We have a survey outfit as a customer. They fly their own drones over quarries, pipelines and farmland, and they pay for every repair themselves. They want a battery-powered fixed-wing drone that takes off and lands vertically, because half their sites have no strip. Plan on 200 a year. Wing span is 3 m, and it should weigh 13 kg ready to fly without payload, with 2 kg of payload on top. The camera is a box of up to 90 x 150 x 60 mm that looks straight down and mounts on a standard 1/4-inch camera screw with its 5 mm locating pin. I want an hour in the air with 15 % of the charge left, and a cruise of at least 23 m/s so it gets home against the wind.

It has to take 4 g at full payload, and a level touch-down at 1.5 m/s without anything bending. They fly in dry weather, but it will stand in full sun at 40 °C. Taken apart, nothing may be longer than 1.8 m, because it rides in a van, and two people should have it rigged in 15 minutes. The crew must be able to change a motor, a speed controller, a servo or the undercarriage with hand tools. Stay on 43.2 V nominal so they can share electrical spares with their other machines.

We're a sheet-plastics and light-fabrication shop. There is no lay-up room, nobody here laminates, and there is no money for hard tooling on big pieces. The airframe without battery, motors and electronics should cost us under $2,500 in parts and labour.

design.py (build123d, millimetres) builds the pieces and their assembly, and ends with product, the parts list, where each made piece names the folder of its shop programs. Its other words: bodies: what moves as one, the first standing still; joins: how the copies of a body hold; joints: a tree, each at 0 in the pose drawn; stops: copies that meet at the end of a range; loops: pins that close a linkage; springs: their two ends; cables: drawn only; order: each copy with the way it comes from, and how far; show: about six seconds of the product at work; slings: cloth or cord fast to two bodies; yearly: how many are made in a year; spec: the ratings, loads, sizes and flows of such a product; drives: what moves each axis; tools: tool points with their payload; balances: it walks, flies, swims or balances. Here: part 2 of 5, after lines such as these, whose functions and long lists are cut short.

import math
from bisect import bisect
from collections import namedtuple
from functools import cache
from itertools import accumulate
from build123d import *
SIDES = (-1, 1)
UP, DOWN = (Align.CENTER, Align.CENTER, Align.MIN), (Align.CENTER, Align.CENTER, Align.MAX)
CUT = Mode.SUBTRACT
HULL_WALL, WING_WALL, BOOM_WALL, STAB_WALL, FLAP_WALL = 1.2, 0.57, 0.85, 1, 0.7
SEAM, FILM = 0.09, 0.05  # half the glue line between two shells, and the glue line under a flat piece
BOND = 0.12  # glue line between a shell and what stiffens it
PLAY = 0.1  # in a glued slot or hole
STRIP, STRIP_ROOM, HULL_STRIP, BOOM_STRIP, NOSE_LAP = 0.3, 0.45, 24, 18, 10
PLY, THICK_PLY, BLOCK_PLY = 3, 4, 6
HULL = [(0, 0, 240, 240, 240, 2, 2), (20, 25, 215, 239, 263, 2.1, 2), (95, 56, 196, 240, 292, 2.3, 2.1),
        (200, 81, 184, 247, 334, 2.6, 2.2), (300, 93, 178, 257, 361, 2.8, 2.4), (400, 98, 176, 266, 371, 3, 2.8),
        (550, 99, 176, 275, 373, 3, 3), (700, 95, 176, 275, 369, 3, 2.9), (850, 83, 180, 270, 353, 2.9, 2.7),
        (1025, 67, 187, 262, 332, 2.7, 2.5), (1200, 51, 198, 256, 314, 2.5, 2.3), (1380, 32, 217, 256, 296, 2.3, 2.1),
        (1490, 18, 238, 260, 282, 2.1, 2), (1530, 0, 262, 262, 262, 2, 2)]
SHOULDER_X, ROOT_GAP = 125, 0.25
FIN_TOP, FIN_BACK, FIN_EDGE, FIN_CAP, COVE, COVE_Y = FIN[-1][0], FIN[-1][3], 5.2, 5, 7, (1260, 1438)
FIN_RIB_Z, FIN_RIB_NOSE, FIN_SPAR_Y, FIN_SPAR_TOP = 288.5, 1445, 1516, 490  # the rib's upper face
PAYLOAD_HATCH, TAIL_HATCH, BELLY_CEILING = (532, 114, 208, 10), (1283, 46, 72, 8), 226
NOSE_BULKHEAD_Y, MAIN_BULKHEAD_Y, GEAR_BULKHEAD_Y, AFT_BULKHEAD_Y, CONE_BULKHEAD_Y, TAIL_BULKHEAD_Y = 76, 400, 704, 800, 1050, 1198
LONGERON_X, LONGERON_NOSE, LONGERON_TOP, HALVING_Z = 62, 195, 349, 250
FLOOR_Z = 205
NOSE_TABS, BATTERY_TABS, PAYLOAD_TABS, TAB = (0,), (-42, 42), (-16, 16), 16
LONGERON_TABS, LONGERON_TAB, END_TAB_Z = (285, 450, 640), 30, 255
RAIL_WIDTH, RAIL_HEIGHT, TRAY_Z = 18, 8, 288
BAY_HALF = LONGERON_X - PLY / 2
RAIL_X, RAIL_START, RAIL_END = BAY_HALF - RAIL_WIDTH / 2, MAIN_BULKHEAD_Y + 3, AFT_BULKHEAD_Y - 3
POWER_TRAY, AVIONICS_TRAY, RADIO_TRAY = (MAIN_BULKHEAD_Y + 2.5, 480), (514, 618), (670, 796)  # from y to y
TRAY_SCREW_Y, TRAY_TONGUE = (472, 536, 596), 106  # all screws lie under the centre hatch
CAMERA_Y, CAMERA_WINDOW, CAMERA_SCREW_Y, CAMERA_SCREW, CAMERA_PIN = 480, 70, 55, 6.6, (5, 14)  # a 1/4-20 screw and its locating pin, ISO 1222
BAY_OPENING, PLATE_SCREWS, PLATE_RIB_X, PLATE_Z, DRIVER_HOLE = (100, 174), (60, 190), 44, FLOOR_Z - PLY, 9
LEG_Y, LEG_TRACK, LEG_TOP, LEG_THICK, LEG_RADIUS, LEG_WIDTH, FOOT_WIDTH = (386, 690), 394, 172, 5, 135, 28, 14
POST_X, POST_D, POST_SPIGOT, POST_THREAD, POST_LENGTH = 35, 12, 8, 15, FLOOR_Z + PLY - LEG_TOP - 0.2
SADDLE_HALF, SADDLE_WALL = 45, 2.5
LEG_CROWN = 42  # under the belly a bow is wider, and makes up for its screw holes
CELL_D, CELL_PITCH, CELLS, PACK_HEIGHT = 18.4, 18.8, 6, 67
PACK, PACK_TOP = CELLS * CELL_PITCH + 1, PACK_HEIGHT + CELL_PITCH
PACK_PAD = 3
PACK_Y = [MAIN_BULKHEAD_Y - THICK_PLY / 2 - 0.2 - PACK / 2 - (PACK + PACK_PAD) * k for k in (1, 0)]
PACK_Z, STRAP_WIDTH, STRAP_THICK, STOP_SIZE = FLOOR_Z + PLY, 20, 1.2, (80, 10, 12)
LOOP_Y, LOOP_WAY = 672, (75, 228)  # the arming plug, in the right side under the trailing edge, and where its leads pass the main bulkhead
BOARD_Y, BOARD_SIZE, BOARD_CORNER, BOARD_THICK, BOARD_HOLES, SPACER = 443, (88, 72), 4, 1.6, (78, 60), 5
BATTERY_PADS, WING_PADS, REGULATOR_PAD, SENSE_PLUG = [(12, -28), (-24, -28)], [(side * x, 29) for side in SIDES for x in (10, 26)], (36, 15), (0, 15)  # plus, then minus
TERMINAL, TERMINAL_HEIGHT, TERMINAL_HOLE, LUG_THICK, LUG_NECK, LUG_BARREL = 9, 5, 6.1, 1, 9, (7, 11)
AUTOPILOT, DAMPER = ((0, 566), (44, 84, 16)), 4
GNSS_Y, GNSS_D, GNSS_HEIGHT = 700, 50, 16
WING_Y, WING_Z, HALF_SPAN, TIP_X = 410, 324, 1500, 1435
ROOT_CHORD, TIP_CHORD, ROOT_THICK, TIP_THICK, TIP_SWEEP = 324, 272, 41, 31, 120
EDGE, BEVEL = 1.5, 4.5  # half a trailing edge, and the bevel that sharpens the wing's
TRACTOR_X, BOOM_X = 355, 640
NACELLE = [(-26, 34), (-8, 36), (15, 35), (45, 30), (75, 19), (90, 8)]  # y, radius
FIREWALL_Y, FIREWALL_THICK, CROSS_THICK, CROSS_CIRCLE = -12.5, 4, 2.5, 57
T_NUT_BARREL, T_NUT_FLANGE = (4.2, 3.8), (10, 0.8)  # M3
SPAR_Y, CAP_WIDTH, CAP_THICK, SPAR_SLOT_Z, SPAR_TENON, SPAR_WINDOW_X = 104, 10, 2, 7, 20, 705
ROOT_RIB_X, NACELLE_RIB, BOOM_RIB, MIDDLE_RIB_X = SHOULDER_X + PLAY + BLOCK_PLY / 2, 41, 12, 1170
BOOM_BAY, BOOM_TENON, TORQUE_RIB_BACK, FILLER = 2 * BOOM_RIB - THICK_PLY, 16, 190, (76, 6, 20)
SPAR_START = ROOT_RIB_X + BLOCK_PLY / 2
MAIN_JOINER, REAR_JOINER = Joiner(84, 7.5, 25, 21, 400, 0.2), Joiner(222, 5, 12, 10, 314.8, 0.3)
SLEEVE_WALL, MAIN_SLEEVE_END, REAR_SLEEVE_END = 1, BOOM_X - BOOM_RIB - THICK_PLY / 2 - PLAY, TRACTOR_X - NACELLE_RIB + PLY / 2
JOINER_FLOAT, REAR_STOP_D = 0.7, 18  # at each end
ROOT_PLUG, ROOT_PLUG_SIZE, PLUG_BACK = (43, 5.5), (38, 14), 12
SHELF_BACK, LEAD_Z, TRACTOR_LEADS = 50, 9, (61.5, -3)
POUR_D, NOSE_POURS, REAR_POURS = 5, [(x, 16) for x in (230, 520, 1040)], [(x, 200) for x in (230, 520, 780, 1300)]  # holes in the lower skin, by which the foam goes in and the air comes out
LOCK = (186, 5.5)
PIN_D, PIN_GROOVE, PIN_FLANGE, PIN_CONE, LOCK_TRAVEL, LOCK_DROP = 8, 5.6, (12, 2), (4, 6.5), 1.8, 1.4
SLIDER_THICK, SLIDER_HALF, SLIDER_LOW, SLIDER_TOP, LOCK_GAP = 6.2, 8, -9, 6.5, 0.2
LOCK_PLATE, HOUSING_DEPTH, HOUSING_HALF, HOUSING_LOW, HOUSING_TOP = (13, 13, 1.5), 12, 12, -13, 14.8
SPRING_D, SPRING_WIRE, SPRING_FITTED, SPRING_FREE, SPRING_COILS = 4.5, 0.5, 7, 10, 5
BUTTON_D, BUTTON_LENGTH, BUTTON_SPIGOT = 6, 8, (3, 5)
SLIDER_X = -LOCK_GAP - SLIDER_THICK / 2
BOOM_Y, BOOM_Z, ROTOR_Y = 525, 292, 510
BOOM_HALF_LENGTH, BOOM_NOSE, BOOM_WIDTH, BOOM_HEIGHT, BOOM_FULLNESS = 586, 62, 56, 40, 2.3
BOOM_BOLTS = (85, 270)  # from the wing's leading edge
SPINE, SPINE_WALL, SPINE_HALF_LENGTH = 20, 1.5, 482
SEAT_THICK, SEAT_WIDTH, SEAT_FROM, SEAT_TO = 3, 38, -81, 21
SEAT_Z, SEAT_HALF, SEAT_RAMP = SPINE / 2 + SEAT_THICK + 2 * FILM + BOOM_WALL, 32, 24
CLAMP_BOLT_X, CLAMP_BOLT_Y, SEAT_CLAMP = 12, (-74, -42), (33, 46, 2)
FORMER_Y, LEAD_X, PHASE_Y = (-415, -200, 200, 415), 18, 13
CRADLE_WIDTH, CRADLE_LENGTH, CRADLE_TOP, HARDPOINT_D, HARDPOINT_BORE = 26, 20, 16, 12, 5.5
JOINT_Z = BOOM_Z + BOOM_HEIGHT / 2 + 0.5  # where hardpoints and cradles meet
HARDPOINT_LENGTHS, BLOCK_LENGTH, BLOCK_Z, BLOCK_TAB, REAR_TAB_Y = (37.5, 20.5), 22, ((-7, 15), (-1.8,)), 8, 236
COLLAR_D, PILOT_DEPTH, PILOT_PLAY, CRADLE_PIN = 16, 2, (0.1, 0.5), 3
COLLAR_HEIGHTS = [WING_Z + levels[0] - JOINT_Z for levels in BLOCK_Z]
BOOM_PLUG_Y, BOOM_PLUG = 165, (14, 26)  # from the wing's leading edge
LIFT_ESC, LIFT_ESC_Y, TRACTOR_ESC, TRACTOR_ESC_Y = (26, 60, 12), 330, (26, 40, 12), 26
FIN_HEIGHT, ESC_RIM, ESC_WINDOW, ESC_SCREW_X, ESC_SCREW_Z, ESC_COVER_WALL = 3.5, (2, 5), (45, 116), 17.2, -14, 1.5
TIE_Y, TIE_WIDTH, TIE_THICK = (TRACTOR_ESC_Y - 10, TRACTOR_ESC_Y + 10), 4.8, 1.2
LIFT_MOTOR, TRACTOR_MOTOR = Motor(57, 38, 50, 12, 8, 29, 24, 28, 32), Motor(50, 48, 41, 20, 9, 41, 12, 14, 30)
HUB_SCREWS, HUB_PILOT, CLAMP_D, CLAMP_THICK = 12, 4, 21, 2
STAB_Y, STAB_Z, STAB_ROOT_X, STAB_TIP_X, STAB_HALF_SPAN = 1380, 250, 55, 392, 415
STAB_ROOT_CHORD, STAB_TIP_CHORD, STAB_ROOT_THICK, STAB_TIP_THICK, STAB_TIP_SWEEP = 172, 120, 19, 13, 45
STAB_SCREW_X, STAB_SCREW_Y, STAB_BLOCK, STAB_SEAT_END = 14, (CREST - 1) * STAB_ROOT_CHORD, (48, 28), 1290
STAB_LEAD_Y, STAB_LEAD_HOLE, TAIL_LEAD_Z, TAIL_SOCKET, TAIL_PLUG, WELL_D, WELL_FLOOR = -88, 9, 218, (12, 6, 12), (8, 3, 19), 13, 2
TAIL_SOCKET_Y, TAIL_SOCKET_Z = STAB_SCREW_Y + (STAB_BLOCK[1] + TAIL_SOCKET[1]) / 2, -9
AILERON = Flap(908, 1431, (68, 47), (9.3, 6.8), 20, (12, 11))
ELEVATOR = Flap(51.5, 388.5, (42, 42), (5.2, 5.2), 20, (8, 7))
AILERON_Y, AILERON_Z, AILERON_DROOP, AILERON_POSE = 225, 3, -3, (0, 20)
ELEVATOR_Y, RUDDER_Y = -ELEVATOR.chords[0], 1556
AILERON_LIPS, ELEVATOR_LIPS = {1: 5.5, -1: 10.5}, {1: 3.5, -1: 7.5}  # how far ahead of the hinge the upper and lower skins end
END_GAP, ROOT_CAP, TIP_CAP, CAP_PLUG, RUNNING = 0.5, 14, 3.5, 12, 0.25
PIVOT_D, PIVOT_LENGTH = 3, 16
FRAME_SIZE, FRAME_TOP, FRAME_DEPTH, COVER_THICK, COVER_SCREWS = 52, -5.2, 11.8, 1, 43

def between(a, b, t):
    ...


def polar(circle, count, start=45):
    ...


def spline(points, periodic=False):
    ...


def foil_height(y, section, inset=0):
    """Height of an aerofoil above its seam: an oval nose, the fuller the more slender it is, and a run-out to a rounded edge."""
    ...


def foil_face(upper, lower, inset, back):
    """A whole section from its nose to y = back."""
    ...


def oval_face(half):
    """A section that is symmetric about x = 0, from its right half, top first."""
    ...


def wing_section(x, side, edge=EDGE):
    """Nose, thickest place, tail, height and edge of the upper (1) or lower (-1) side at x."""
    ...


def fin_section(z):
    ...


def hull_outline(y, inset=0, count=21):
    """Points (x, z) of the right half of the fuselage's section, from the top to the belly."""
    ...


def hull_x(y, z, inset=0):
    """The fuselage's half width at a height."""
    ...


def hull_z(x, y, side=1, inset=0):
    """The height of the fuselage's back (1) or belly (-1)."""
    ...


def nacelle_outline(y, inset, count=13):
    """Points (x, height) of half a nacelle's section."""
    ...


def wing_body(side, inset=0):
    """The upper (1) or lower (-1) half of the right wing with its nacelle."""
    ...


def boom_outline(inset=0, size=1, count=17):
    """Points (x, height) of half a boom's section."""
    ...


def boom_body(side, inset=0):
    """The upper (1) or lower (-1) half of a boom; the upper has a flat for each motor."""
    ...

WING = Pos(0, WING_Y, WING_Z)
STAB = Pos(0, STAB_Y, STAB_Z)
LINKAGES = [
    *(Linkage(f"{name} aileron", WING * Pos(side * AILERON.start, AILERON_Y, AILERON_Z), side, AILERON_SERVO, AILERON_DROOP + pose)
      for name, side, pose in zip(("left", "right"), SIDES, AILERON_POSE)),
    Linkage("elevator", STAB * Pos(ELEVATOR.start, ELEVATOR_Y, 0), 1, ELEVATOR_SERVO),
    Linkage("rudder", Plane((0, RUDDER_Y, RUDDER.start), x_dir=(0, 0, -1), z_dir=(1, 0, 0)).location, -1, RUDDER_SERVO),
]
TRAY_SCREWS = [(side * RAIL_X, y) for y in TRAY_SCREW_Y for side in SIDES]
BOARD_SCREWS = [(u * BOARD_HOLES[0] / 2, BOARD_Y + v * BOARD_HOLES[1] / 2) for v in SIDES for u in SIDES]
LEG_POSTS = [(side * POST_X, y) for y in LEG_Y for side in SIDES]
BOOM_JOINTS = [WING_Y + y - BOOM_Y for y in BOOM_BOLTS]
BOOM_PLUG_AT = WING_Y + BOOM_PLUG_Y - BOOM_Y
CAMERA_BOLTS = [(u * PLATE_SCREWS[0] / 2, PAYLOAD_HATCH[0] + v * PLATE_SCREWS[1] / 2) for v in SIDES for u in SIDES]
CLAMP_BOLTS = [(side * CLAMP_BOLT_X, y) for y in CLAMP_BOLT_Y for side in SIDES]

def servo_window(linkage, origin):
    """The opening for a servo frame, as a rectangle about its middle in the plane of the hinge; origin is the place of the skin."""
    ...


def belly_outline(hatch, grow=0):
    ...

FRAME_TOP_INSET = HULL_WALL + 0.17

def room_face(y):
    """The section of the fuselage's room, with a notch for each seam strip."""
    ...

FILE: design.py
def bulkhead(y, opening, tabs=(), halved=False, slots=()):
    """opening: width, from z, to z. tabs: x of the floor's tabs. slots: x, z, width and height of others."""
    width, low, top = opening
    with BuildPart() as plate:
        with BuildSketch():
            add(room_face(y + math.copysign(THICK_PLY / 2, y - HULL[6][0])))  # at the smaller of its faces
            with Locations((0, (low + top) / 2)):
                RectangleRounded(width, top - low, min(width, top - low) / 4, mode=CUT)
            for x, z, *size in [*((x, FLOOR_Z + PLY / 2, TAB + PLAY, PLY + PLAY) for x in tabs), *slots]:
                with Locations((x, z)):
                    Rectangle(*size, mode=CUT)
            if halved:
                with Locations([(side * LONGERON_X, HALVING_Z - PLAY) for side in SIDES]):
                    Rectangle(PLY + PLAY, 150, align=(Align.CENTER, Align.MIN), mode=CUT)
        extrude(amount=THICK_PLY)
    return plate.part


def make_nose_bulkhead():
    return bulkhead(NOSE_BULKHEAD_Y, (56, 218, 264), NOSE_TABS)


def make_main_bulkhead():
    return bulkhead(MAIN_BULKHEAD_Y, (96, 240, 345), BATTERY_TABS + PAYLOAD_TABS, halved=True,
                    slots=[(0, TRAY_Z + PLY / 2, TRAY_TONGUE + 1, PLY + 0.5), (*LOOP_WAY, 18, 9)])


def make_gear_bulkhead():
    rail_z = TRAY_Z - RAIL_HEIGHT - PLAY
    return bulkhead(GEAR_BULKHEAD_Y, (90, 220, 268), PAYLOAD_TABS, halved=True,
                    slots=[(0, rail_z + 50, 2 * LONGERON_X, 100), (0, TRAY_Z + 70, 250, 100)])


def make_aft_bulkhead():
    return bulkhead(AFT_BULKHEAD_Y, (100, 205, 332), slots=[(side * LONGERON_X, END_TAB_Z, PLY + PLAY, LONGERON_TAB + PLAY) for side in SIDES])


def make_cone_bulkhead():
    return bulkhead(CONE_BULKHEAD_Y, (88, 210, 304))


STAB_SEAT_Z = STAB_Z - STAB_ROOT_THICK / 2 - FILM - BLOCK_PLY


def make_tail_bulkhead():
    return bulkhead(TAIL_BULKHEAD_Y, (54, 252, 292), slots=[(0, STAB_SEAT_Z + BLOCK_PLY / 2, 2 * TAB + PLAY, BLOCK_PLY + PLAY), (0, TAIL_LEAD_Z, 16, 10)])


def floor_face(start, end, z):
    """A level section of the room between two values of y."""
    edge = [(hull_x(y, z, HULL_WALL + BOND), y) for y in (between(start, end, k / 12) for k in range(13))]
    other = [(-x, y) for x, y in edge[::-1]]
    return Face(Wire([spline(edge), Edge.make_line(edge[-1], other[0]), spline(other), Edge.make_line(other[-1], edge[0])]))


def floor(front, back, front_tabs, back_tabs):
    """A floor between two bulkheads, with slots for the longerons and holes for the leg posts."""
    with BuildSketch() as outline:
        add(floor_face(front + THICK_PLY / 2, back - THICK_PLY / 2, FLOOR_Z))
        with Locations([(x, front) for x in front_tabs] + [(x, back) for x in back_tabs]):
            Rectangle(TAB, THICK_PLY)
        with Locations([(side * LONGERON_X, y) for side in SIDES for y in LONGERON_TABS if front < y < back]):
            Rectangle(PLY + PLAY, LONGERON_TAB + PLAY, mode=CUT)
        with Locations([spot for spot in LEG_POSTS if front < spot[1] < back]):
            Circle(POST_SPIGOT / 2 + PLAY / 2, mode=CUT)
    return outline.sketch


def make_battery_tray():
    with BuildPart() as tray:
        with BuildSketch():
            add(floor(NOSE_BULKHEAD_Y, MAIN_BULKHEAD_Y, NOSE_TABS, BATTERY_TABS))
            with Locations([(side * (PACK / 2 + 1.2), y) for side in SIDES for y in PACK_Y]):
                Rectangle(2.6, STRAP_WIDTH + 2, mode=CUT)
            with Locations([(0, y) for y in PACK_Y]):
                RectangleRounded(72, 72, 18, mode=CUT)
        extrude(amount=PLY)
    return tray.part


def make_payload_tray():
    """The floor of the payload's bay; the camera plate shuts its opening from below."""
    with BuildPart() as tray:
        with BuildSketch():
            add(floor(MAIN_BULKHEAD_Y, GEAR_BULKHEAD_Y, PAYLOAD_TABS, PAYLOAD_TABS))
            with Locations((0, PAYLOAD_HATCH[0])):
                RectangleRounded(*BAY_OPENING, 8, mode=CUT)
            with Locations(CAMERA_BOLTS):
                Circle((T_NUT_BARREL[0] + PLAY) / 2, mode=CUT)
        extrude(amount=PLY)
    return tray.part


PLATE_RIB_LENGTH, PLATE_TABS = PAYLOAD_HATCH[2] - 12, [PAYLOAD_HATCH[0] + y for y in (-60, 60)]


def make_camera_plate():
    """The barrels of the tray's four nuts stand into its holes and locate it."""
    with BuildPart() as plate:
        with BuildSketch():
            add(belly_outline(PAYLOAD_HATCH, -1))
            with Locations(CAMERA_BOLTS):
                Circle(T_NUT_BARREL[0] / 2 + RUNNING, mode=CUT)
            with Locations([(side * PLATE_RIB_X, y) for side in SIDES for y in PLATE_TABS]):
                Rectangle(PLY + PLAY, TAB + PLAY, mode=CUT)
            with Locations((0, CAMERA_Y)):
                Circle(CAMERA_WINDOW / 2, mode=CUT)
                with Locations((0, CAMERA_SCREW_Y)):
                    Circle(CAMERA_SCREW / 2, mode=CUT)
                    with Locations((0, CAMERA_PIN[1])):
                        Circle((CAMERA_PIN[0] + PLAY) / 2, mode=CUT)
            with Locations((0, 590)):
                RectangleRounded(64, 44, 14, mode=CUT)
        extrude(amount=PLY)
    return plate.part


def make_camera_plate_rib():
    """It stiffens the plate and carries the belly's cover."""
    ys = [PAYLOAD_HATCH[0] + k * PLATE_RIB_LENGTH / 4 for k in range(-2, 3)]
    keel = [(y, hull_z(PLATE_RIB_X + PLY / 2, y, -1, HULL_WALL + BOND)) for y in ys]
    with BuildPart() as rib:
        with BuildSketch():
            Polygon(*keel, (ys[-1], PLATE_Z), (ys[0], PLATE_Z), align=None)
            with Locations([(y, PLATE_Z) for y in PLATE_TABS]):
                Rectangle(TAB, 2 * (PLY - PLAY))
        extrude(amount=PLY)
    return rib.part


def make_tailplane_seat():
    with BuildPart() as seat:
        with BuildSketch():
            add(floor_face(TAIL_BULKHEAD_Y + THICK_PLY / 2, STAB_SEAT_END, STAB_SEAT_Z))
            with Locations((0, TAIL_BULKHEAD_Y)):
                Rectangle(2 * TAB, THICK_PLY)
            with Locations([(side * STAB_SCREW_X, STAB_Y + STAB_SCREW_Y) for side in SIDES]):
                Circle(2.25, mode=CUT)
            with Locations((0, TAIL_BULKHEAD_Y + 25)):
                SlotOverall(60, 28, mode=CUT)
            with Locations((0, STAB_SEAT_END)):  # room for fingers at the plug
                RectangleRounded(30, 2 * (STAB_SEAT_END - STAB_Y - TAIL_SOCKET_Y + 5), 8, mode=CUT)
        extrude(amount=BLOCK_PLY)
    return seat.part


def sleeve_hole(joiner):
    return Pos(joiner.y, joiner.z) * Face(Wire.make_circle(joiner.d / 2 + SLEEVE_WALL + PLAY / 2))


def make_longeron():
    low, back = FLOOR_Z + PLY, AFT_BULKHEAD_Y - THICK_PLY / 2
    with BuildPart() as longeron:
        with BuildSketch():
            Polygon((LONGERON_NOSE, low), (back, low), (back, 300), (655, LONGERON_TOP - 3), (410, LONGERON_TOP), (350, 255), (LONGERON_NOSE, 232), align=None)
            with Locations([(y, low - PLY / 2) for y in LONGERON_TABS]):
                Rectangle(LONGERON_TAB, PLY)
            with Locations((AFT_BULKHEAD_Y, END_TAB_Z)):
                Rectangle(THICK_PLY, LONGERON_TAB)
            with Locations([(y, HALVING_Z) for y in (MAIN_BULKHEAD_Y, GEAR_BULKHEAD_Y)]):
                Rectangle(THICK_PLY + PLAY, 60, align=(Align.CENTER, Align.MAX), mode=CUT)
            with Locations((WING_Y, WING_Z)):
                add([sleeve_hole(MAIN_JOINER), sleeve_hole(REAR_JOINER)], mode=CUT)
                with Locations(ROOT_PLUG):
                    SlotOverall(42, 18, mode=CUT)
            with Locations((470, 243), (555, 243), (640, 243), (752, 243)):
                SlotOverall(68, 48, mode=CUT)
            with Locations((562, 318)):
                SlotOverall(70, 32, mode=CUT)
        extrude(amount=PLY)
    return longeron.part


def make_tray_rail():
    with BuildPart() as rail:
        with Locations((0, (RAIL_START + RAIL_END) / 2, 0)):
            Box(RAIL_WIDTH, RAIL_END - RAIL_START, RAIL_HEIGHT, align=DOWN)
        with Locations([(0, y) for x, y in TRAY_SCREWS if x > 0]):
            Hole(1)
    return rail.part


def make_battery_stop():
    with BuildPart() as stop:
        Box(*STOP_SIZE, align=UP)
    return stop.part


def equipment_tray(span, holes=(), windows=(), tongue=False):
    """windows: x, y, width and length. tongue: its front edge slides into notches of the main bulkhead."""
    with BuildPart() as tray:
        with BuildSketch():
            with Locations((0, sum(span) / 2)):
                RectangleRounded(2 * BAY_HALF - 1, span[1] - span[0], 4)
            if tongue:
                with Locations((0, span[0])):
                    RectangleRounded(TRAY_TONGUE, 2 * THICK_PLY + 1, 1)
            with Locations([spot for spot in TRAY_SCREWS if span[0] < spot[1] < span[1]] + list(holes)):
                Circle(1.65, mode=CUT)
            for x, y, *size in windows:
                with Locations((x, y)):
                    RectangleRounded(*size, 6, mode=CUT)
        extrude(amount=PLY)
    return tray.part


def make_power_tray():
    return equipment_tray(POWER_TRAY, BOARD_SCREWS, [(0, BOARD_Y - 2, 56, 48)], tongue=True)


def make_avionics_tray():
    return equipment_tray(AVIONICS_TRAY, windows=[(*AUTOPILOT[0], 22, 56)])


def make_radio_tray():
    return equipment_tray(RADIO_TRAY, windows=[(0, GNSS_Y, 26, 26)])


def make_damper_pad():
    with BuildPart() as pad:
        with BuildSketch():
            RectangleRounded(AUTOPILOT[1][0] - 4, AUTOPILOT[1][1] - 4, 4)
        extrude(amount=DAMPER)
    return pad.part


def make_battery_pad():
    with BuildPart() as pad:
        with BuildSketch():
            RectangleRounded(PACK - CELL_PITCH, PACK_HEIGHT, 4)
        extrude(amount=PACK_PAD)
    return pad.part


def make_distribution_board():
    with BuildPart() as board:
        with BuildSketch():
            RectangleRounded(*BOARD_SIZE, BOARD_CORNER)
            with GridLocations(*BOARD_HOLES, 2, 2):
                Circle(1.6, mode=CUT)
            with Locations(BATTERY_PADS + WING_PADS):
                Circle(TERMINAL_HOLE / 2, mode=CUT)
        extrude(amount=BOARD_THICK)
    return board.part


def make_fin_rib():
    """It carries the rudder's servo frame, and reaches out of the fin's back as the lower pivot."""
    section = fin_section(FIN_RIB_Z)
    with BuildPart() as rib:
        with BuildSketch():
            add(foil_face(section, section, HULL_WALL + 2 * BOND, FIN_BACK - 6))
            with Locations((FIN_RIB_NOSE, 0)):
                Rectangle(400, 40, align=(Align.MAX, Align.CENTER), mode=CUT)
            with Locations((RUDDER_Y - 9, 0)):
                SlotCenterToCenter(18, 7.6)
            with Locations((RUDDER_Y, 0)):
                Circle(PIVOT_D / 2 + PLAY / 2, mode=CUT)
            with Locations((FIN_SPAR_Y - 7, 0)):
                Circle(2.5, mode=CUT)
        extrude(amount=PLY)
    return rib.part


def make_fin_spar():
    heights = [between(FIN_RIB_Z, FIN_SPAR_TOP, k / 4) for k in range(5)]
    edge = [(foil_height(FIN_SPAR_Y + PLY / 2, fin_section(z), HULL_WALL + BOND), z) for z in heights]
    with BuildPart() as spar:
        with BuildSketch():
            Polygon(*edge, *((-x, z) for x, z in edge[::-1]), align=None)
        extrude(amount=PLY)
    return spar.part


# ---------------------------------------------------------------- legs

LEG_FLAT = LEG_TRACK / 2 - LEG_THICK / 2 - LEG_RADIUS  # half the level part
LEG_DROP = LEG_TOP - LEG_THICK - LEG_RADIUS  # the upright part


def leg_crown():
    """Corners of a bow's level part, seen from above."""
    right = [(POST_X + 5, -LEG_CROWN / 2), (LEG_FLAT, 1 - LEG_WIDTH / 2), (LEG_FLAT, LEG_WIDTH / 2 - 1), (POST_X + 5, LEG_CROWN / 2)]
    return right + [(-x, -y) for x, y in right]


def make_leg_bow():
    with BuildPart() as bow:
        with BuildSketch(Plane.XZ):
            RectangleRounded(LEG_TRACK + LEG_THICK, 2 * LEG_TOP, LEG_RADIUS + LEG_THICK)
            RectangleRounded(LEG_TRACK - LEG_THICK, 2 * (LEG_TOP - LEG_THICK), LEG_RADIUS, mode=CUT)
        extrude(amount=LEG_WIDTH / 2, both=True)
        with BuildSketch(Plane.YZ):
            half, foot = LEG_WIDTH / 2, FOOT_WIDTH / 2
            Polygon((-foot, 0), (foot, 0), (half, LEG_TOP), (-half, LEG_TOP), align=None)
        extrude(amount=LEG_TRACK, both=True, mode=Mode.INTERSECT)
        with BuildSketch(Plane.XY.offset(LEG_TOP)):
            Polygon(*leg_crown(), align=None)
        extrude(amount=-LEG_THICK)
        with Locations([(side * POST_X, 0, LEG_TOP) for side in SIDES]):
            Hole(2.75)
    return bow.part


def leg_saddle(y, bulkhead_y):
    """Bonded between belly, floor and bulkhead, it holds two leg posts over their length."""
    front, back = y - POST_D / 2 - SADDLE_WALL, bulkhead_y - THICK_PLY / 2

    def room(inset):
        return Solid.make_loft([Plane.XZ.offset(-v) * oval_face(hull_outline(v, inset)).outer_wire() for v in (front - 1, back + 1)], ruled=True)

    with BuildPart() as saddle:
        with Locations((0, front, FLOOR_Z)):
            Box(2 * SADDLE_HALF, back - front, FLOOR_Z - LEG_TOP, align=(Align.CENTER, Align.MIN, Align.MAX))
        add(room(HULL_WALL + BOND), mode=Mode.INTERSECT)
        with Locations((0, y, hull_z(HULL_STRIP / 2, y, -1, FRAME_TOP_INSET + STRIP_ROOM) + 2 * PLAY)):  # the seam strip passes under it
            Box(HULL_STRIP + 1, 60, 10, align=DOWN, mode=CUT)
        with Locations((0, back - SADDLE_WALL - 1, FLOOR_Z - SADDLE_WALL)):
            pocket = Box(2 * (POST_X - POST_D / 2 - SADDLE_WALL), back - front, FLOOR_Z - LEG_TOP, align=(Align.CENTER, Align.MAX, Align.MAX), mode=Mode.PRIVATE)
        add(pocket & room(HULL_WALL + SADDLE_WALL + 1), mode=CUT)
        with Locations([(side * POST_X, y, FLOOR_Z) for side in SIDES]):
            Cylinder(POST_D / 2 + PLAY, FLOOR_Z - LEG_TOP, align=DOWN, mode=CUT)
    return saddle.part


def make_front_leg_saddle():
    return leg_saddle(LEG_Y[0], MAIN_BULKHEAD_Y)


def make_rear_leg_saddle():
    return leg_saddle(LEG_Y[1], GEAR_BULKHEAD_Y)


def make_leg_post():
    """From the bow through the belly to the floor, tapped M5."""
    with BuildPart() as post:
        Cylinder(POST_D / 2, FLOOR_Z - LEG_TOP, align=UP)
        Cylinder(POST_SPIGOT / 2, POST_LENGTH, align=UP)
        chamfer(post.edges().filter_by(GeomType.CIRCLE).sort_by(Axis.Z)[-1], 0.4)
        chamfer(post.edges().filter_by(GeomType.CIRCLE).sort_by(Axis.Z)[0], 0.4)
        Cylinder(2.1, 60, align=UP, mode=CUT)
        Cylinder(2.5, POST_THREAD, align=UP, mode=CUT)
    return post.part


# ---------------------------------------------------------------- wing

def wing_openings(side):
    """What is cut out of a right wing skin, seen along z."""
    with BuildSketch() as openings:
        with Locations(((AILERON.start + AILERON.end) / 2, AILERON_Y - AILERON_LIPS[side])):
            RectangleRounded(AILERON.end - AILERON.start + 0.4, 100, 1.5, align=(Align.CENTER, Align.MIN))
        with Locations([(BOOM_X, y) for y in BOOM_BOLTS]):
            Circle((HARDPOINT_D if side > 0 else COLLAR_D) / 2 + RUNNING)
        if side < 0:
            middle, size = servo_window(LINKAGES[1], WING)
            with Locations((middle.X, middle.Y)):
                RectangleRounded(size, size, 2)
            with Locations(NOSE_POURS + REAR_POURS):
                Circle(POUR_D / 2)
            with Locations((BOOM_X, BOOM_PLUG_Y)):
                RectangleRounded(BOOM_BAY + 0.8, BOOM_PLUG[1] + 5, 2)
            with Locations((TRACTOR_X, TRACTOR_ESC_Y)):  # air leaves the nacelle here, and the controller comes out
                RectangleRounded(TRACTOR_ESC[0] + 4, TRACTOR_ESC[1] + 4, 3)
    return openings.sketch


@cache
def wing_skin(side):
    with BuildPart() as skin:
        add(wing_body(side))
        add(wing_body(side, WING_WALL), mode=CUT)
        with Locations((SHOULDER_X + ROOT_GAP, NACELLE[0][0], side * SEAM)):
            Box(HALF_SPAN, 2 * ROOT_CHORD, 50, align=(Align.MIN, Align.MIN, Align.MIN if side > 0 else Align.MAX), mode=Mode.INTERSECT)
        extrude(wing_openings(side), amount=50, both=True, mode=CUT)
    return skin.part


def other_hand(part, about=Plane.YZ):
    with BuildPart() as mirrored:
        add(mirror(part, about, mode=Mode.PRIVATE))
    return mirrored.part


def make_right_upper_wing_skin():
    return wing_skin(1)


def make_right_lower_wing_skin():
    return wing_skin(-1)


def make_left_upper_wing_skin():
    return other_hand(wing_skin(1))


def make_left_lower_wing_skin():
    return other_hand(wing_skin(-1))


# What follows lies inside the wing

SPAR_END = AILERON.end
JOINER_RIB_X, TORQUE_RIB_X = TRACTOR_X + NACELLE_RIB + (BLOCK_PLY - PLY) / 2, BOOM_X - BOOM_RIB - (BLOCK_PLY + THICK_PLY) / 2
ROOT_WEB_END, OUTER_WEB_START = TORQUE_RIB_X - BLOCK_PLY / 2, BOOM_X + BOOM_RIB + THICK_PLY / 2
AILERON_SPAR_Y, RIB_SHORT = AILERON_Y - AILERON_LIPS[-1] - PLY / 2, 16


def cap_z(x, side):
    """The outer face of the upper or lower spar cap; it runs straight from root to tip."""
    ends = [foil_height(SPAR_Y + CAP_WIDTH / 2, wing_section(end, side), WING_WALL + 0.15) for end in (SPAR_START, SPAR_END)]
    return side * between(*ends, (x - SPAR_START) / (SPAR_END - SPAR_START))


def wing_rib(x, thick=PLY, back=None, inset=WING_WALL + BOND, caps=True, halved=0, mortises=(), joiners=(), slots=(), holes=(), plug=False, lapped=False):
    """halved: the thickness of the web that it straddles. mortises and slots: y, z, length, height. holes: y, z, diameter. lapped: the nose strip passes round it."""
    upper, lower = (wing_section(x + thick / 2, side) for side in (1, -1))
    with BuildPart() as rib:
        with BuildSketch():
            add(foil_face(upper, lower, inset, back or upper[2] - RIB_SHORT))
            if lapped:
                Rectangle(2 * NOSE_LAP + 1, ROOT_THICK, mode=CUT)
                add(foil_face(upper, lower, inset + STRIP_ROOM, upper[2] - BEVEL) & Face.make_rect(4 * NOSE_LAP, 2 * ROOT_THICK))
            if caps:
                for side in SIDES:
                    with Locations((SPAR_Y, cap_z(x, side) + side * (5 - CAP_THICK - PLAY))):
                        Rectangle(CAP_WIDTH + 2 * PLAY, 10, mode=CUT)
            if halved:
                with Locations((SPAR_Y, SPAR_SLOT_Z)):
                    Rectangle(halved + PLAY, 30, align=(Align.CENTER, Align.MAX), mode=CUT)
            for y, z, length, height in mortises:
                with Locations((y, z)):
                    Rectangle(length + PLAY, height + PLAY, mode=CUT)
            for joiner in joiners:
                add(sleeve_hole(joiner), mode=CUT)
            for y, z, length, height in slots:
                with Locations((y, z)):
                    SlotOverall(length, height, mode=CUT)
            for y, z, d in holes:
                with Locations((y, z)):
                    Circle(d / 2, mode=CUT)
            if plug:
                with Locations(ROOT_PLUG):
                    RectangleRounded(ROOT_PLUG_SIZE[0] + 2 * PLAY, ROOT_PLUG_SIZE[1] + 2 * PLAY, 2, mode=CUT)
        extrude(amount=thick)
    return rib.part


NOSE_WAY, REAR_WAY, PIVOT_HOLE = (45, LEAD_Z, 32, 9), (164, 3.5, 56, 12), (AILERON_Y, AILERON_Z, PIVOT_D + PLAY)
NOSE_WINDOW, REAR_WINDOW, SERVO_WAY = (52, 5, 46, 12), (152, 5, 56, 12), (184, 0, 8)
# The boom's pitching moment crosses the spar in the torque rib and both boom ribs. These are not halved: the webs end in closed mortises at their neutral axis
BOOM_MORTISES = [(SPAR_Y, SPAR_SLOT_Z, PLY, BOOM_TENON),
                 *((y, z + BLOCK_PLY / 2, BLOCK_TAB, BLOCK_PLY) for y, levels in zip((BOOM_BOLTS[0], REAR_TAB_Y), BLOCK_Z) for z in levels)]


def make_shoulder_rib():
    return wing_rib(SHOULDER_X - THICK_PLY / 2, THICK_PLY, inset=HULL_WALL + BOND, caps=False, joiners=(MAIN_JOINER, REAR_JOINER),
                    holes=[(*LOCK, PIN_D + 0.4)], slots=[(136, 7, 44, 16)], plug=True)


def make_root_rib():
    return wing_rib(ROOT_RIB_X, BLOCK_PLY, caps=False, mortises=[(SPAR_Y, SPAR_SLOT_Z, BLOCK_PLY, SPAR_TENON)], joiners=(MAIN_JOINER, REAR_JOINER),
                    holes=[(*LOCK, PIN_D + PLAY)], slots=[(144, 7, 48, 16)], plug=True)


def make_inner_nacelle_rib():
    return wing_rib(TRACTOR_X - NACELLE_RIB, halved=BLOCK_PLY, joiners=(MAIN_JOINER, REAR_JOINER), slots=[NOSE_WAY, REAR_WAY, (*TRACTOR_LEADS, 14, 6)])


def make_outer_nacelle_rib():
    """The main joiner ends in it."""
    return wing_rib(JOINER_RIB_X, BLOCK_PLY, halved=BLOCK_PLY, joiners=(MAIN_JOINER,), slots=[NOSE_WAY, REAR_WAY])


def make_torque_rib():
    """It doubles the inner boom rib across the spar, and takes the ends of the main sleeve and the root web."""
    return wing_rib(TORQUE_RIB_X, BLOCK_PLY, back=TORQUE_RIB_BACK, mortises=[(SPAR_Y, SPAR_SLOT_Z, BLOCK_PLY, BOOM_TENON)], joiners=(MAIN_JOINER,), slots=[NOSE_WAY], lapped=True)


def make_inner_boom_rib():
    return wing_rib(BOOM_X - BOOM_RIB, THICK_PLY, mortises=BOOM_MORTISES, slots=[NOSE_WAY], lapped=True)


def make_outer_boom_rib():
    return wing_rib(BOOM_X + BOOM_RIB, THICK_PLY, mortises=BOOM_MORTISES, slots=[NOSE_WAY, (BOOM_PLUG_Y, 2.5, 28, 9)], lapped=True)


def make_servo_rib():
    return wing_rib(SERVO_RIB_X, halved=PLY, slots=[NOSE_WINDOW], holes=[PIVOT_HOLE, SERVO_WAY], lapped=True)


def make_middle_rib():
    return wing_rib(MIDDLE_RIB_X, back=AILERON_SPAR_Y - PLY / 2, halved=PLY, slots=[NOSE_WINDOW, REAR_WINDOW], lapped=True)


def make_tip_rib():
    return wing_rib(AILERON.end + PLY / 2, caps=False, slots=[(52, 5, 44, 11), (150, 4.5, 56, 11)], holes=[PIVOT_HOLE])


SERVO_RIB_X = AILERON.start - PLY / 2
# x and thickness of the ribs that straddle a web
NACELLE_RIBS, OUTER_RIBS = [(TRACTOR_X - NACELLE_RIB, PLY), (JOINER_RIB_X, BLOCK_PLY)], [(SERVO_RIB_X, PLY), (MIDDLE_RIB_X, PLY)]


def web(start, end, thick, tenons, straddled, window=None):
    """A shear web between the caps. tenons: the x of a shoulder, length and height."""
    corners = (start, -1), (end, -1), (end, 1), (start, 1)
    with BuildPart() as plate:
        with BuildSketch():
            Polygon(*((x, cap_z(x, side) - side * (CAP_THICK + FILM)) for x, side in corners), align=None)
            for x, length, height in tenons:
                with Locations((x, SPAR_SLOT_Z)):
                    Rectangle(2 * (length - 2 * PLAY), height)
            for x, rib in straddled:
                with Locations((x, SPAR_SLOT_Z - PLAY)):
                    Rectangle(rib + PLAY, 30, align=(Align.CENTER, Align.MIN), mode=CUT)
            if window:
                with Locations((window, SPAR_SLOT_Z)):
                    SlotOverall(40, 10, mode=CUT)
        extrude(amount=thick)
    return plate.part


def make_root_web():
    """From the root to the boom, where the joiner's couple doubles the shear."""
    return web(SPAR_START, ROOT_WEB_END, BLOCK_PLY, [(SPAR_START, BLOCK_PLY, SPAR_TENON), (ROOT_WEB_END, BLOCK_PLY, BOOM_TENON)], NACELLE_RIBS)


def make_spar_web():
    """From the boom to the tip; its tenon passes through both boom ribs."""
    return web(OUTER_WEB_START, SPAR_END, PLY, [(OUTER_WEB_START, BOOM_BAY + 2 * THICK_PLY, BOOM_TENON)], OUTER_RIBS, SPAR_WINDOW_X)


def make_sleeve_filler():
    """Bonded between the main sleeve and the root web, at the root and at the joiner's end; about the sleeve's axis."""
    length, thick, height = FILLER
    with BuildPart() as filler:
        with BuildSketch(Plane.YZ):
            with Locations((SPAR_Y - BLOCK_PLY / 2 - MAIN_JOINER.y, 0)):
                Rectangle(thick, height, align=(Align.MAX, Align.CENTER))
            Circle(MAIN_JOINER.d / 2 + SLEEVE_WALL + PLAY, mode=CUT)
        extrude(amount=length / 2, both=True)
    return filler.part

def rear_spar(flap, section, y, wall):
    """It closes the skins ahead of a control surface."""
    corners = (flap.start, -1), (flap.end, -1), (flap.end, 1), (flap.start, 1)
    with BuildPart() as spar:
        with BuildSketch():
            Polygon(*((x, side * foil_height(y + PLY / 2, section(x, side), wall + BOND)) for x, side in corners), align=None)
        extrude(amount=PLY)
    return spar.part


def make_aileron_spar():
    return rear_spar(AILERON, wing_section, AILERON_SPAR_Y, WING_WALL)


MAIN_STOP_LENGTH = MAIN_SLEEVE_END - MAIN_JOINER.reach - JOINER_FLOAT


def make_main_sleeve_stop():
    """It lies in the sleeve beyond the joiner and stands on the inner boom rib, so that no glue enters the running bore."""
    with BuildPart() as stop:
        with BuildSketch():
            Rectangle(MAIN_STOP_LENGTH, MAIN_JOINER.d - 2 * PLAY)
            SlotOverall(MAIN_STOP_LENGTH - 20, 15, mode=CUT)
        extrude(amount=PLY / 2, both=True)
    return stop.part


def make_rear_sleeve_stop():
    """A cap on the rib, over the sleeve's end."""
    with BuildPart() as stop:
        Cylinder(REAR_STOP_D / 2, THICK_PLY, align=UP)
    return stop.part


def hardpoint_block(tab_y):
    """About its hardpoint; a tab stands in each boom rib."""
    with BuildPart() as block:
        with BuildSketch():
            with Locations((0, tab_y / 2)):
                Rectangle(BOOM_BAY, BLOCK_LENGTH + abs(tab_y))
            with Locations((0, tab_y)):
                Rectangle(BOOM_BAY + 2 * (THICK_PLY - PLAY), BLOCK_TAB)
            Circle(HARDPOINT_D / 2 + PLAY / 2, mode=CUT)
        extrude(amount=BLOCK_PLY)
    return block.part


def make_hardpoint_block():
    return hardpoint_block(0)


def make_rear_hardpoint_block():
    return hardpoint_block(REAR_TAB_Y - BOOM_BOLTS[1])


def hardpoint(k):
    """The front (0) or rear (1) one; z = 0 is the face that the cradle's boss bears on."""
    r, bore, collar, pilot = HARDPOINT_D / 2, HARDPOINT_BORE / 2, COLLAR_D / 2, (HARDPOINT_D + PILOT_PLAY[k]) / 2
    top, shoulder, foot = HARDPOINT_LENGTHS[k], COLLAR_HEIGHTS[k], -PILOT_DEPTH
    with BuildPart() as bush:
        with BuildSketch(Plane.XZ):
            Polygon((bore, 0), (pilot, 0), (pilot, foot + 0.5), (pilot + 0.5, foot), (collar - 0.4, foot), (collar, foot + 0.4), (collar, shoulder), (r, shoulder),
                    (r, top - 0.4), (r - 0.4, top), (bore, top), align=None)
        revolve(axis=Axis.Z)
    return bush.part


def make_front_hardpoint():
    return hardpoint(0)


def make_rear_hardpoint():
    return hardpoint(1)


@cache
def wing_room(start, end, inset):
    """The wing's section between two stations, so far inside its surface."""
    def wire(x):
        upper, lower = (wing_section(x, side) for side in (1, -1))
        return Plane.YZ.offset(x) * foil_face(upper, lower, inset, upper[2] - BEVEL).outer_wire()

    count = math.ceil((end - start) / 280)
    return Solid.make_loft([wire(between(start, end, k / count)) for k in range(count + 1)])


def zone(x, y, z=(-ROOT_THICK, ROOT_THICK)):
    """A box between two values of each coordinate."""
    return Solid.make_box(x[1] - x[0], y[1] - y[0], z[1] - z[0], Plane((x[0], y[0], z[0])))


def duct(x, y, z, length, height):
    """A way along the span between two values of x."""
    with BuildSketch(mode=Mode.PRIVATE) as outline:
        with Locations((y, z)):
            if length > height:
                SlotOverall(length, height)
            else:
                Circle(height / 2)
    return Solid.extrude(Plane.YZ.offset(x[0]) * outline.face(), (x[1] - x[0], 0, 0))


def slab(x, thick):
    return x - thick / 2 - FILM, x + thick / 2 + FILM


# The wing is filled with pour-in-place rigid foam while it lies in its bonding jig; paper ducts keep the leads' ways free.
# The foam bonds to both skins, which then wrinkle only above 15 MPa: sun (35 K) and 4 g together give 8 MPa.
CORE_INSET, CORE_FRONT, CORE_BACK = WING_WALL + BOND, SPAR_Y - CAP_WIDTH / 2 - 2 * PLAY, SPAR_Y + CAP_WIDTH / 2 + 2 * PLAY
ROOT_BAY, MIDDLE_BAY = (SPAR_START + FILM, slab(*NACELLE_RIBS[0])[0]), (slab(*NACELLE_RIBS[1])[1], ROOT_WEB_END - FILM)
OUTER_BAYS, LEAD_TURN = (OUTER_WEB_START + FILM, SPAR_END - FILM), (SPAR_WINDOW_X - 18, SPAR_WINDOW_X + 18)


@cache
def nose_strip(start, end):
    """Behind the seam of the leading edge."""
    with BuildPart() as strip:
        add(wing_room(start, end, CORE_INSET))
        add(zone((start - 1, end + 1), (0, NOSE_LAP)), mode=Mode.INTERSECT)
        add(wing_room(start - 1, end + 1, CORE_INSET + STRIP), mode=CUT)
    return strip.part


def make_inner_nose_strip():
    return nose_strip(*ROOT_BAY)


def make_outer_nose_strip():
    return nose_strip(MIDDLE_BAY[0], OUTER_BAYS[1])


def nose_core(span, back, voids):
    with BuildPart() as core:
        add(wing_room(*span, CORE_INSET) & zone((span[0] - 1, span[1] + 1), (NOSE_LAP + 0.5, back)))
        add(wing_room(*span, CORE_INSET + STRIP_ROOM) & zone((span[0] - 1, span[1] + 1), (0, NOSE_LAP + 0.5)))
        add(voids, mode=CUT)
    return core.part


def round_sleeve(span, joiner):
    size = joiner.d + 2 * (SLEEVE_WALL + PLAY)
    return duct(span, joiner.y, joiner.z, size, size)


def round_rib(x, thick, window):
    """A rib's room; the foam runs through its window."""
    y, z, length, height = window
    return zone(slab(x, thick), (0, ROOT_CHORD)) - duct(slab(x, 2 * thick), y, z, length - 0.4, height - 0.4)


@cache
def make_root_nose_core():
    span = SPAR_START + PLUG_BACK + 2, ROOT_BAY[1]
    return nose_core(span, MAIN_JOINER.y, [round_sleeve(ROOT_BAY, MAIN_JOINER), duct(ROOT_BAY, *NOSE_WAY), zone(ROOT_BAY, (44, 68), (-5.5, 6))])


@cache
def make_middle_nose_core():
    return nose_core(MIDDLE_BAY, MAIN_JOINER.y, [round_sleeve(MIDDLE_BAY, MAIN_JOINER), duct(MIDDLE_BAY, *NOSE_WAY)])


@cache
def make_outer_nose_core():
    return nose_core(OUTER_BAYS, CORE_FRONT, [duct((BOOM_X, SPAR_WINDOW_X), *NOSE_WAY), zone(LEAD_TURN, (29, SPAR_Y), (2, 14)), *(round_rib(*rib, NOSE_WINDOW) for rib in OUTER_RIBS)])


@cache
def make_rear_core():
    """Each long bay is poured by a hole of its own; the foam joins up behind the ribs' tails."""
    span, (way_y, way_z, way_d) = (ROOT_BAY[0], slab(*OUTER_RIBS[0])[0]), SERVO_WAY
    with BuildPart() as core:
        add(wing_room(*span, CORE_INSET) & zone((0, HALF_SPAN), (CORE_BACK, ROOT_CHORD)))
        for x in (*(slab(*rib) for rib in NACELLE_RIBS), (MIDDLE_BAY[1], OUTER_BAYS[0])):
            add(zone(x, (0, wing_section(x[0], 1)[2] - RIB_SHORT + PLAY)), mode=CUT)
        add([round_sleeve((0, REAR_SLEEVE_END), REAR_JOINER), duct((0, SPAR_START + 3), *LOCK, 13, 13),
             duct((REAR_SLEEVE_END, REAR_SLEEVE_END + THICK_PLY + 1), REAR_JOINER.y, REAR_JOINER.z, REAR_STOP_D + 1, REAR_STOP_D + 1)], mode=CUT)
        add(zone(LEAD_TURN, (SPAR_Y, way_y + 4), (-1, 11)), mode=CUT)
        add(zone((BOOM_X, SPAR_WINDOW_X), (BOOM_PLUG_Y - 13, BOOM_PLUG_Y + 13), (-2, 7)), mode=CUT)
        add(duct((SPAR_WINDOW_X, AILERON.start), way_y, way_z + 1, way_d, way_d), mode=CUT)
    return core.part


@cache
def make_aileron_bay_core():
    span = AILERON.start + FILM, OUTER_BAYS[1]
    with BuildPart() as core:
        add(wing_room(*span, CORE_INSET) & zone((0, HALF_SPAN), (CORE_BACK, AILERON_SPAR_Y - PLY / 2 - FILM)))
        add(round_rib(*OUTER_RIBS[1], REAR_WINDOW), mode=CUT)
        add(zone((0, AILERON.start + FRAME_SIZE + 2), (CORE_BACK + 8, 200), (-ROOT_THICK, 5)), mode=CUT)  # the servo's pocket
    return core.part


SHELF_TAB, PHASE_Z = 10, -17.5


def make_nacelle_shelf():
    """It ties the firewall to both nacelle ribs, and carries the tractor's controller in two ties."""
    back = FIREWALL_Y + FIREWALL_THICK
    with BuildPart() as shelf:
        with BuildSketch():
            half = NACELLE_RIB - PLY / 2
            Polygon((-28, back), (28, back), (28, 8), (half, 8), (half, SHELF_BACK), (-half, SHELF_BACK), (-half, 8), (-28, 8), align=None)
            with Locations([(side * 22, back - FIREWALL_THICK / 2 + PLAY) for side in SIDES]):
                Rectangle(SHELF_TAB, FIREWALL_THICK)
            with Locations([(side * (TRACTOR_ESC[0] / 2 + TIE_THICK), y) for side in SIDES for y in TIE_Y]):
                Rectangle(2.6, TIE_WIDTH + 1, mode=CUT)
        extrude(amount=PLY)
    return shelf.part


def make_firewall():
    half = nacelle_outline(FIREWALL_Y, WING_WALL + 0.15)
    with BuildPart() as wall:
        with BuildSketch():
            add(Face(Wire([spline(half), spline([(-x, -z) for x, z in half])])))
            with Locations(polar(CROSS_CIRCLE, 4)):
                Circle((T_NUT_BARREL[0] + PLAY) / 2, mode=CUT)
            with Locations(polar(TRACTOR_MOTOR.circle, 4)):  # room for the motor's screws
                Circle(3.25, mode=CUT)
            with Locations([(side * 22, PLY / 2) for side in SIDES]):
                Rectangle(SHELF_TAB + PLAY, PLY + PLAY, mode=CUT)
            with Locations((0, PHASE_Z + 1)):
                RectangleRounded(11, 12, 3, mode=CUT)
            with Locations((0, 24)):  # cooling air
                SlotOverall(20, 8, mode=CUT)
        extrude(amount=-FIREWALL_THICK)
    return wall.part


def make_cross_mount():
    with BuildPart() as cross:
        with BuildSketch():
            for angle in (45, 135):
                SlotCenterToCenter(CROSS_CIRCLE, 8, rotation=angle)
            Circle(11)
            Circle(5, mode=CUT)
            with Locations(polar(CROSS_CIRCLE, 4) + polar(TRACTOR_MOTOR.circle, 4)):
                Circle(1.7, mode=CUT)
        extrude(amount=CROSS_THICK)
    return cross.part


# ---------------------------------------------------------------- wing lock

PLATE_X = -LOCK_GAP - SLIDER_THICK  # the plate's inner face
PIN_BACK = THICK_PLY + PLAY + BLOCK_PLY  # the root rib's inner face
PIN_NECK = -PLATE_X - LOCK_PLATE[2] - 1, -PLATE_X + 0.4  # long enough for the scatter of two plywood ribs
PIN_TIP = PIN_NECK[1] + 2.5 + PIN_CONE[1]


def make_lock_pin():
    """Its cone lifts the plate, which drops into the groove; z points into the fuselage."""
    r, neck, flange, foot = PIN_D / 2, PIN_GROOVE / 2, PIN_FLANGE[0] / 2, -PIN_BACK - PIN_FLANGE[1]
    with BuildPart() as pin:
        with BuildSketch(Plane.XZ):
            Polygon((0, foot), (flange, foot), (flange, -PIN_BACK), (r, -PIN_BACK), (r, PIN_NECK[0]), (neck, PIN_NECK[0]), (neck, PIN_NECK[1]),
                    (r, PIN_NECK[1]), (r, PIN_TIP - PIN_CONE[1]), (PIN_CONE[0] / 2, PIN_TIP), (0, PIN_TIP), align=None)
        revolve(axis=Axis.Z)
    return pin.part


def make_lock_plate():
    """A fork, open below, so that nothing of it enters the groove when it is lifted."""
    with BuildPart() as plate:
        with BuildSketch():
            with Locations((0, -1)):
                RectangleRounded(*LOCK_PLATE[:2], 1)
            with Locations((0, -LOCK_DROP - PIN_D / 2)):
                SlotCenterToCenter(PIN_D, PIN_D + 0.6, rotation=90, mode=CUT)
        extrude(amount=LOCK_PLATE[2])
    return plate.part


def make_lock_slider():
    with BuildPart() as slider:
        with Locations((SLIDER_X, 0, SLIDER_LOW)):
            Box(SLIDER_THICK, 2 * SLIDER_HALF, SLIDER_TOP - SLIDER_LOW, align=UP)
            Cylinder(BUTTON_D / 2, SLIDER_LOW - HOUSING_LOW, align=DOWN)
        with BuildSketch(Plane.YZ.offset(PLATE_X)):
            with Locations((0, -1)):
                Rectangle(LOCK_PLATE[0] + PLAY, LOCK_PLATE[1] + PLAY)
        extrude(amount=LOCK_PLATE[2], mode=CUT)
        with BuildSketch(Plane.YZ):
            with Locations((0, -LOCK_TRAVEL / 2)):
                SlotCenterToCenter(LOCK_TRAVEL, PIN_D + 0.6, rotation=90)
        extrude(amount=-HOUSING_DEPTH, mode=CUT)
        with Locations((SLIDER_X, 0, HOUSING_LOW)):
            Cylinder(BUTTON_SPIGOT[0] / 2 + PLAY / 2, BUTTON_SPIGOT[1] + 0.3, align=UP, mode=CUT)
    return slider.part


def make_lock_housing():
    """Open toward the shoulder rib, which shuts the slider in."""
    pocket = SLIDER_THICK + 2 * LOCK_GAP
    with BuildPart() as housing:
        with Locations((-HOUSING_DEPTH / 2, 0, HOUSING_LOW)):
            Box(HOUSING_DEPTH, 2 * HOUSING_HALF, HOUSING_TOP - HOUSING_LOW, align=UP)
        chamfer(housing.edges().filter_by(Axis.X), 1.5)
        for half, low, top in ((SLIDER_HALF, SLIDER_LOW, SLIDER_TOP + LOCK_TRAVEL), (SPRING_D / 2, SLIDER_LOW, SLIDER_TOP + SPRING_FITTED),
                               (BUTTON_D / 2, HOUSING_LOW, SLIDER_LOW)):
            with Locations((-pocket / 2, 0, low)):
                Box(pocket, 2 * (half + RUNNING), top - low, align=UP, mode=CUT)
        with BuildSketch(Plane.YZ):
            Circle(PIN_D / 2 + 0.2)
        extrude(amount=-HOUSING_DEPTH, mode=CUT)
    return housing.part


def make_lock_button():
    with BuildPart() as button:
        Cylinder(BUTTON_D / 2, BUTTON_LENGTH, align=DOWN)
        Cylinder(BUTTON_SPIGOT[0] / 2, BUTTON_SPIGOT[1], align=UP)
        chamfer(button.edges().filter_by(GeomType.CIRCLE).sort_by(Axis.Z)[0], 0.5)
        chamfer(button.edges().filter_by(GeomType.CIRCLE).sort_by(Axis.Z)[-1], 0.3)
    return button.part


def make_lock_spring():
    return tube(SPRING_D, SPRING_D - 2 * SPRING_WIRE, SPRING_FITTED)


# ---------------------------------------------------------------- booms

def boom_openings(side):
    """What is cut out of a boom shell, seen along z."""
    with BuildSketch() as openings:
        for end in SIDES:
            if side > 0:
                with Locations((0, end * ROTOR_Y)):
                    Circle(LIFT_MOTOR.base / 2 + 0.5)
            else:
                with Locations([(x, end * ROTOR_Y + y) for x, y in polar(LIFT_MOTOR.circle, 4)]):
                    Circle(4)
                with Locations((0, end * LIFT_ESC_Y)):  # the controller goes in with its leads and their plugs
                    RectangleRounded(*ESC_WINDOW, 8)
        if side > 0:
            with Locations([(0, y) for y in BOOM_JOINTS]):
                Circle(COLLAR_D / 2 + RUNNING)
            with Locations((0, BOOM_PLUG_AT)):
                RectangleRounded(BOOM_PLUG[0] + 1, BOOM_PLUG[1] + 1, 2)
    return openings.sketch


def boom_shell(side):
    with BuildPart() as shell:
        add(boom_body(side))
        add(boom_body(side, BOOM_WALL), mode=CUT)
        split(bisect_by=Plane.XY.offset(side * SEAM), keep=Keep.TOP if side > 0 else Keep.BOTTOM)
        extrude(boom_openings(side), amount=BOOM_HEIGHT, both=True, mode=CUT)
    return shell.part


def make_upper_boom_shell():
    return boom_shell(1)


def make_lower_boom_shell():
    return boom_shell(-1)


def boom_face(inset):
    half = boom_outline(inset)
    return Face(Wire([spline(half), spline([(-x, -z) for x, z in half])]))


BOOM_STRIP_LENGTH = 2 * (BOOM_HALF_LENGTH - BOOM_NOSE)


def make_boom_strip():
    """Behind the seam on the +x side."""
    with BuildPart() as strip:
        with BuildSketch(Plane.XZ):
            add(boom_face(BOOM_WALL + BOND))
            add(boom_face(BOOM_WALL + BOND + STRIP), mode=CUT)
            Rectangle(BOOM_WIDTH, BOOM_STRIP, align=(Align.MIN, Align.CENTER), mode=Mode.INTERSECT)
        extrude(amount=BOOM_STRIP_LENGTH / 2, both=True)
    return strip.part


def make_boom_former():
    """It straddles the spine and passes the leads."""
    with BuildPart() as former:
        with BuildSketch():
            add(boom_face(BOOM_WALL + BOND))
            Rectangle(BOOM_WIDTH, BOOM_STRIP + 1, mode=CUT)
            add(boom_face(BOOM_WALL + BOND + STRIP_ROOM))
            with Locations((0, SPINE / 2 + FILM)):
                Rectangle(SPINE + PLAY, BOOM_HEIGHT, align=(Align.CENTER, Align.MAX), mode=CUT)
            with Locations([(side * LEAD_X, 0) for side in SIDES]):
                SlotOverall(12, 7, rotation=90, mode=CUT)
        extrude(amount=THICK_PLY)
    return former.part


def make_boom_cradle():
    """Bonded and pinned over the spine, tapped M5 for a boom bolt."""
    with BuildPart() as cradle:
        with Locations((0, 0, -SPINE / 2)):
            Box(CRADLE_WIDTH, CRADLE_LENGTH, CRADLE_TOP + SPINE / 2, align=UP)
        Cylinder(HARDPOINT_D / 2, JOINT_Z - BOOM_Z, align=UP)
        chamfer(cradle.edges().sort_by(Axis.Z)[-1], 0.5)
        Box(SPINE + PLAY, CRADLE_LENGTH, SPINE + PLAY, mode=CUT)
        Cylinder((CRADLE_PIN + PLAY) / 2, CRADLE_WIDTH, rotation=(0, 90, 0), mode=CUT)
        Cylinder(2.5, BOOM_HEIGHT, align=UP, mode=CUT)
    return cradle.part


def make_motor_seat():
    """Bonded on the spine and bolted round it, under the shell's flat."""
    with BuildPart() as seat:
        with BuildSketch():
            with Locations((0, (SEAT_FROM + SEAT_TO) / 2)):
                RectangleRounded(SEAT_CLAMP[0], SEAT_TO - SEAT_FROM, 4)
            with Locations((0, (SEAT_TO - SEAT_HALF) / 2)):
                RectangleRounded(SEAT_WIDTH, SEAT_TO + SEAT_HALF, 6)
            with Locations((0, 6)):
                Circle(7, mode=CUT)
            with Locations(polar(LIFT_MOTOR.circle, 4) + CLAMP_BOLTS):
                Circle(1.7, mode=CUT)
            with Locations((0, -PHASE_Y)):
                SlotOverall(13, 6, mode=CUT)
            with Locations((0, sum(CLAMP_BOLT_Y) / 2 - 3)):
                SlotOverall(26, 12, rotation=90, mode=CUT)
        extrude(amount=SEAT_THICK)
    return seat.part


def make_seat_clamp():
    """Under the spine; four bolts beside the tube draw it and the motor's seat together."""
    with BuildPart() as clamp:
        with BuildSketch():
            with Locations((0, sum(CLAMP_BOLT_Y) / 2)):
                RectangleRounded(*SEAT_CLAMP[:2], 4)
                SlotOverall(20, 14, rotation=90, mode=CUT)
            with Locations(CLAMP_BOLTS):
                Circle(1.7, mode=CUT)
        extrude(amount=SEAT_CLAMP[2])
    return clamp.part


def make_controller_saddle():
    """Bonded over the spine, it takes the screws of a controller's cover."""
    half = ESC_SCREW_X + 3.8
    with BuildPart() as saddle:
        with BuildSketch(Plane.XZ):
            Polygon((-half, -SPINE / 2), (half, -SPINE / 2), (half, 2), (SPINE / 2 + 2, SPINE / 2 + 2), (-SPINE / 2 - 2, SPINE / 2 + 2), (-half, 2), align=None)
            Rectangle(SPINE + 2 * PLAY, SPINE + 2 * FILM, mode=CUT)
        extrude(amount=4.5, both=True)
        with Locations([(side * ESC_SCREW_X, 0) for side in SIDES]):
            Cylinder(1.15, BOOM_HEIGHT, mode=CUT)
    return saddle.part


def make_controller_cover():
    """It shuts the boom's window and holds the controller by its rim; the fins stand out in the air."""
    (width, length, height), (side_rim, end_rim) = LIFT_ESC, ESC_RIM
    rim = -SPINE / 2 - height + FIN_HEIGHT - FILM
    with BuildPart() as cover:
        with BuildSketch(Plane.XZ):
            add(boom_face(0))
            add(boom_face(ESC_COVER_WALL), mode=CUT)
        extrude(amount=ESC_WINDOW[1], both=True)
        with BuildSketch():
            RectangleRounded(ESC_WINDOW[0] - 0.8, ESC_WINDOW[1] - 0.8, 7.6)
        extrude(amount=-BOOM_HEIGHT, mode=Mode.INTERSECT)
        with BuildSketch(Plane.XY.offset(rim - 2)):
            RectangleRounded(width + 4, length + 4, 3)
        extrude(amount=4)
        with BuildSketch(Plane.XY.offset(-SPINE / 2)):
            with Locations([(side * ESC_SCREW_X, 0) for side in SIDES]):
                RectangleRounded(7.6, 9, 1)
        extrude(amount=ESC_SCREW_Z + SPINE / 2 - 2.5)
        with Locations((0, 0, rim)):
            Box(width + 0.4, length + 0.4, height, align=UP, mode=CUT)
            Box(width - 2 * side_rim + 0.6, length - 2 * end_rim + 0.6, height, mode=CUT)
        with Locations([(side * ESC_SCREW_X, 0, ESC_SCREW_Z) for side in SIDES]):
            Cylinder(2.9, height, align=DOWN, mode=CUT)
            Cylinder(1.6, height, mode=CUT)
    return cover.part


def make_propeller_clamp():
    with BuildPart() as clamp:
        with BuildSketch():
            Circle(CLAMP_D / 2)
            with Locations(polar(HUB_SCREWS, 2, 0)):
                Circle(1.65, mode=CUT)
            Circle(HUB_PILOT / 2, mode=CUT)
        extrude(amount=CLAMP_THICK)
    return clamp.part


# ---------------------------------------------------------------- tailplane

def stab_openings(side):
    """What is cut out of a tailplane skin, seen along z."""
    with BuildSketch() as openings:
        with Locations([(way * (ELEVATOR.start + ELEVATOR.end) / 2, ELEVATOR_Y - ELEVATOR_LIPS[side]) for way in SIDES]):
            RectangleRounded(ELEVATOR.end - ELEVATOR.start + 0.4, 60, 1.5, align=(Align.CENTER, Align.MIN))
        if side < 0:
            with Locations((0, TAIL_SOCKET_Y)):
                RectangleRounded(TAIL_SOCKET[0] + 0.4, TAIL_SOCKET[1] + 0.4, 1.7)
            middle, size = servo_window(LINKAGES[2], STAB)
            with Locations((middle.X, middle.Y)):
                RectangleRounded(size, size, 2)
            with Locations([(way * STAB_SCREW_X, STAB_SCREW_Y) for way in SIDES]):
                Circle(2.25)
    return openings.sketch
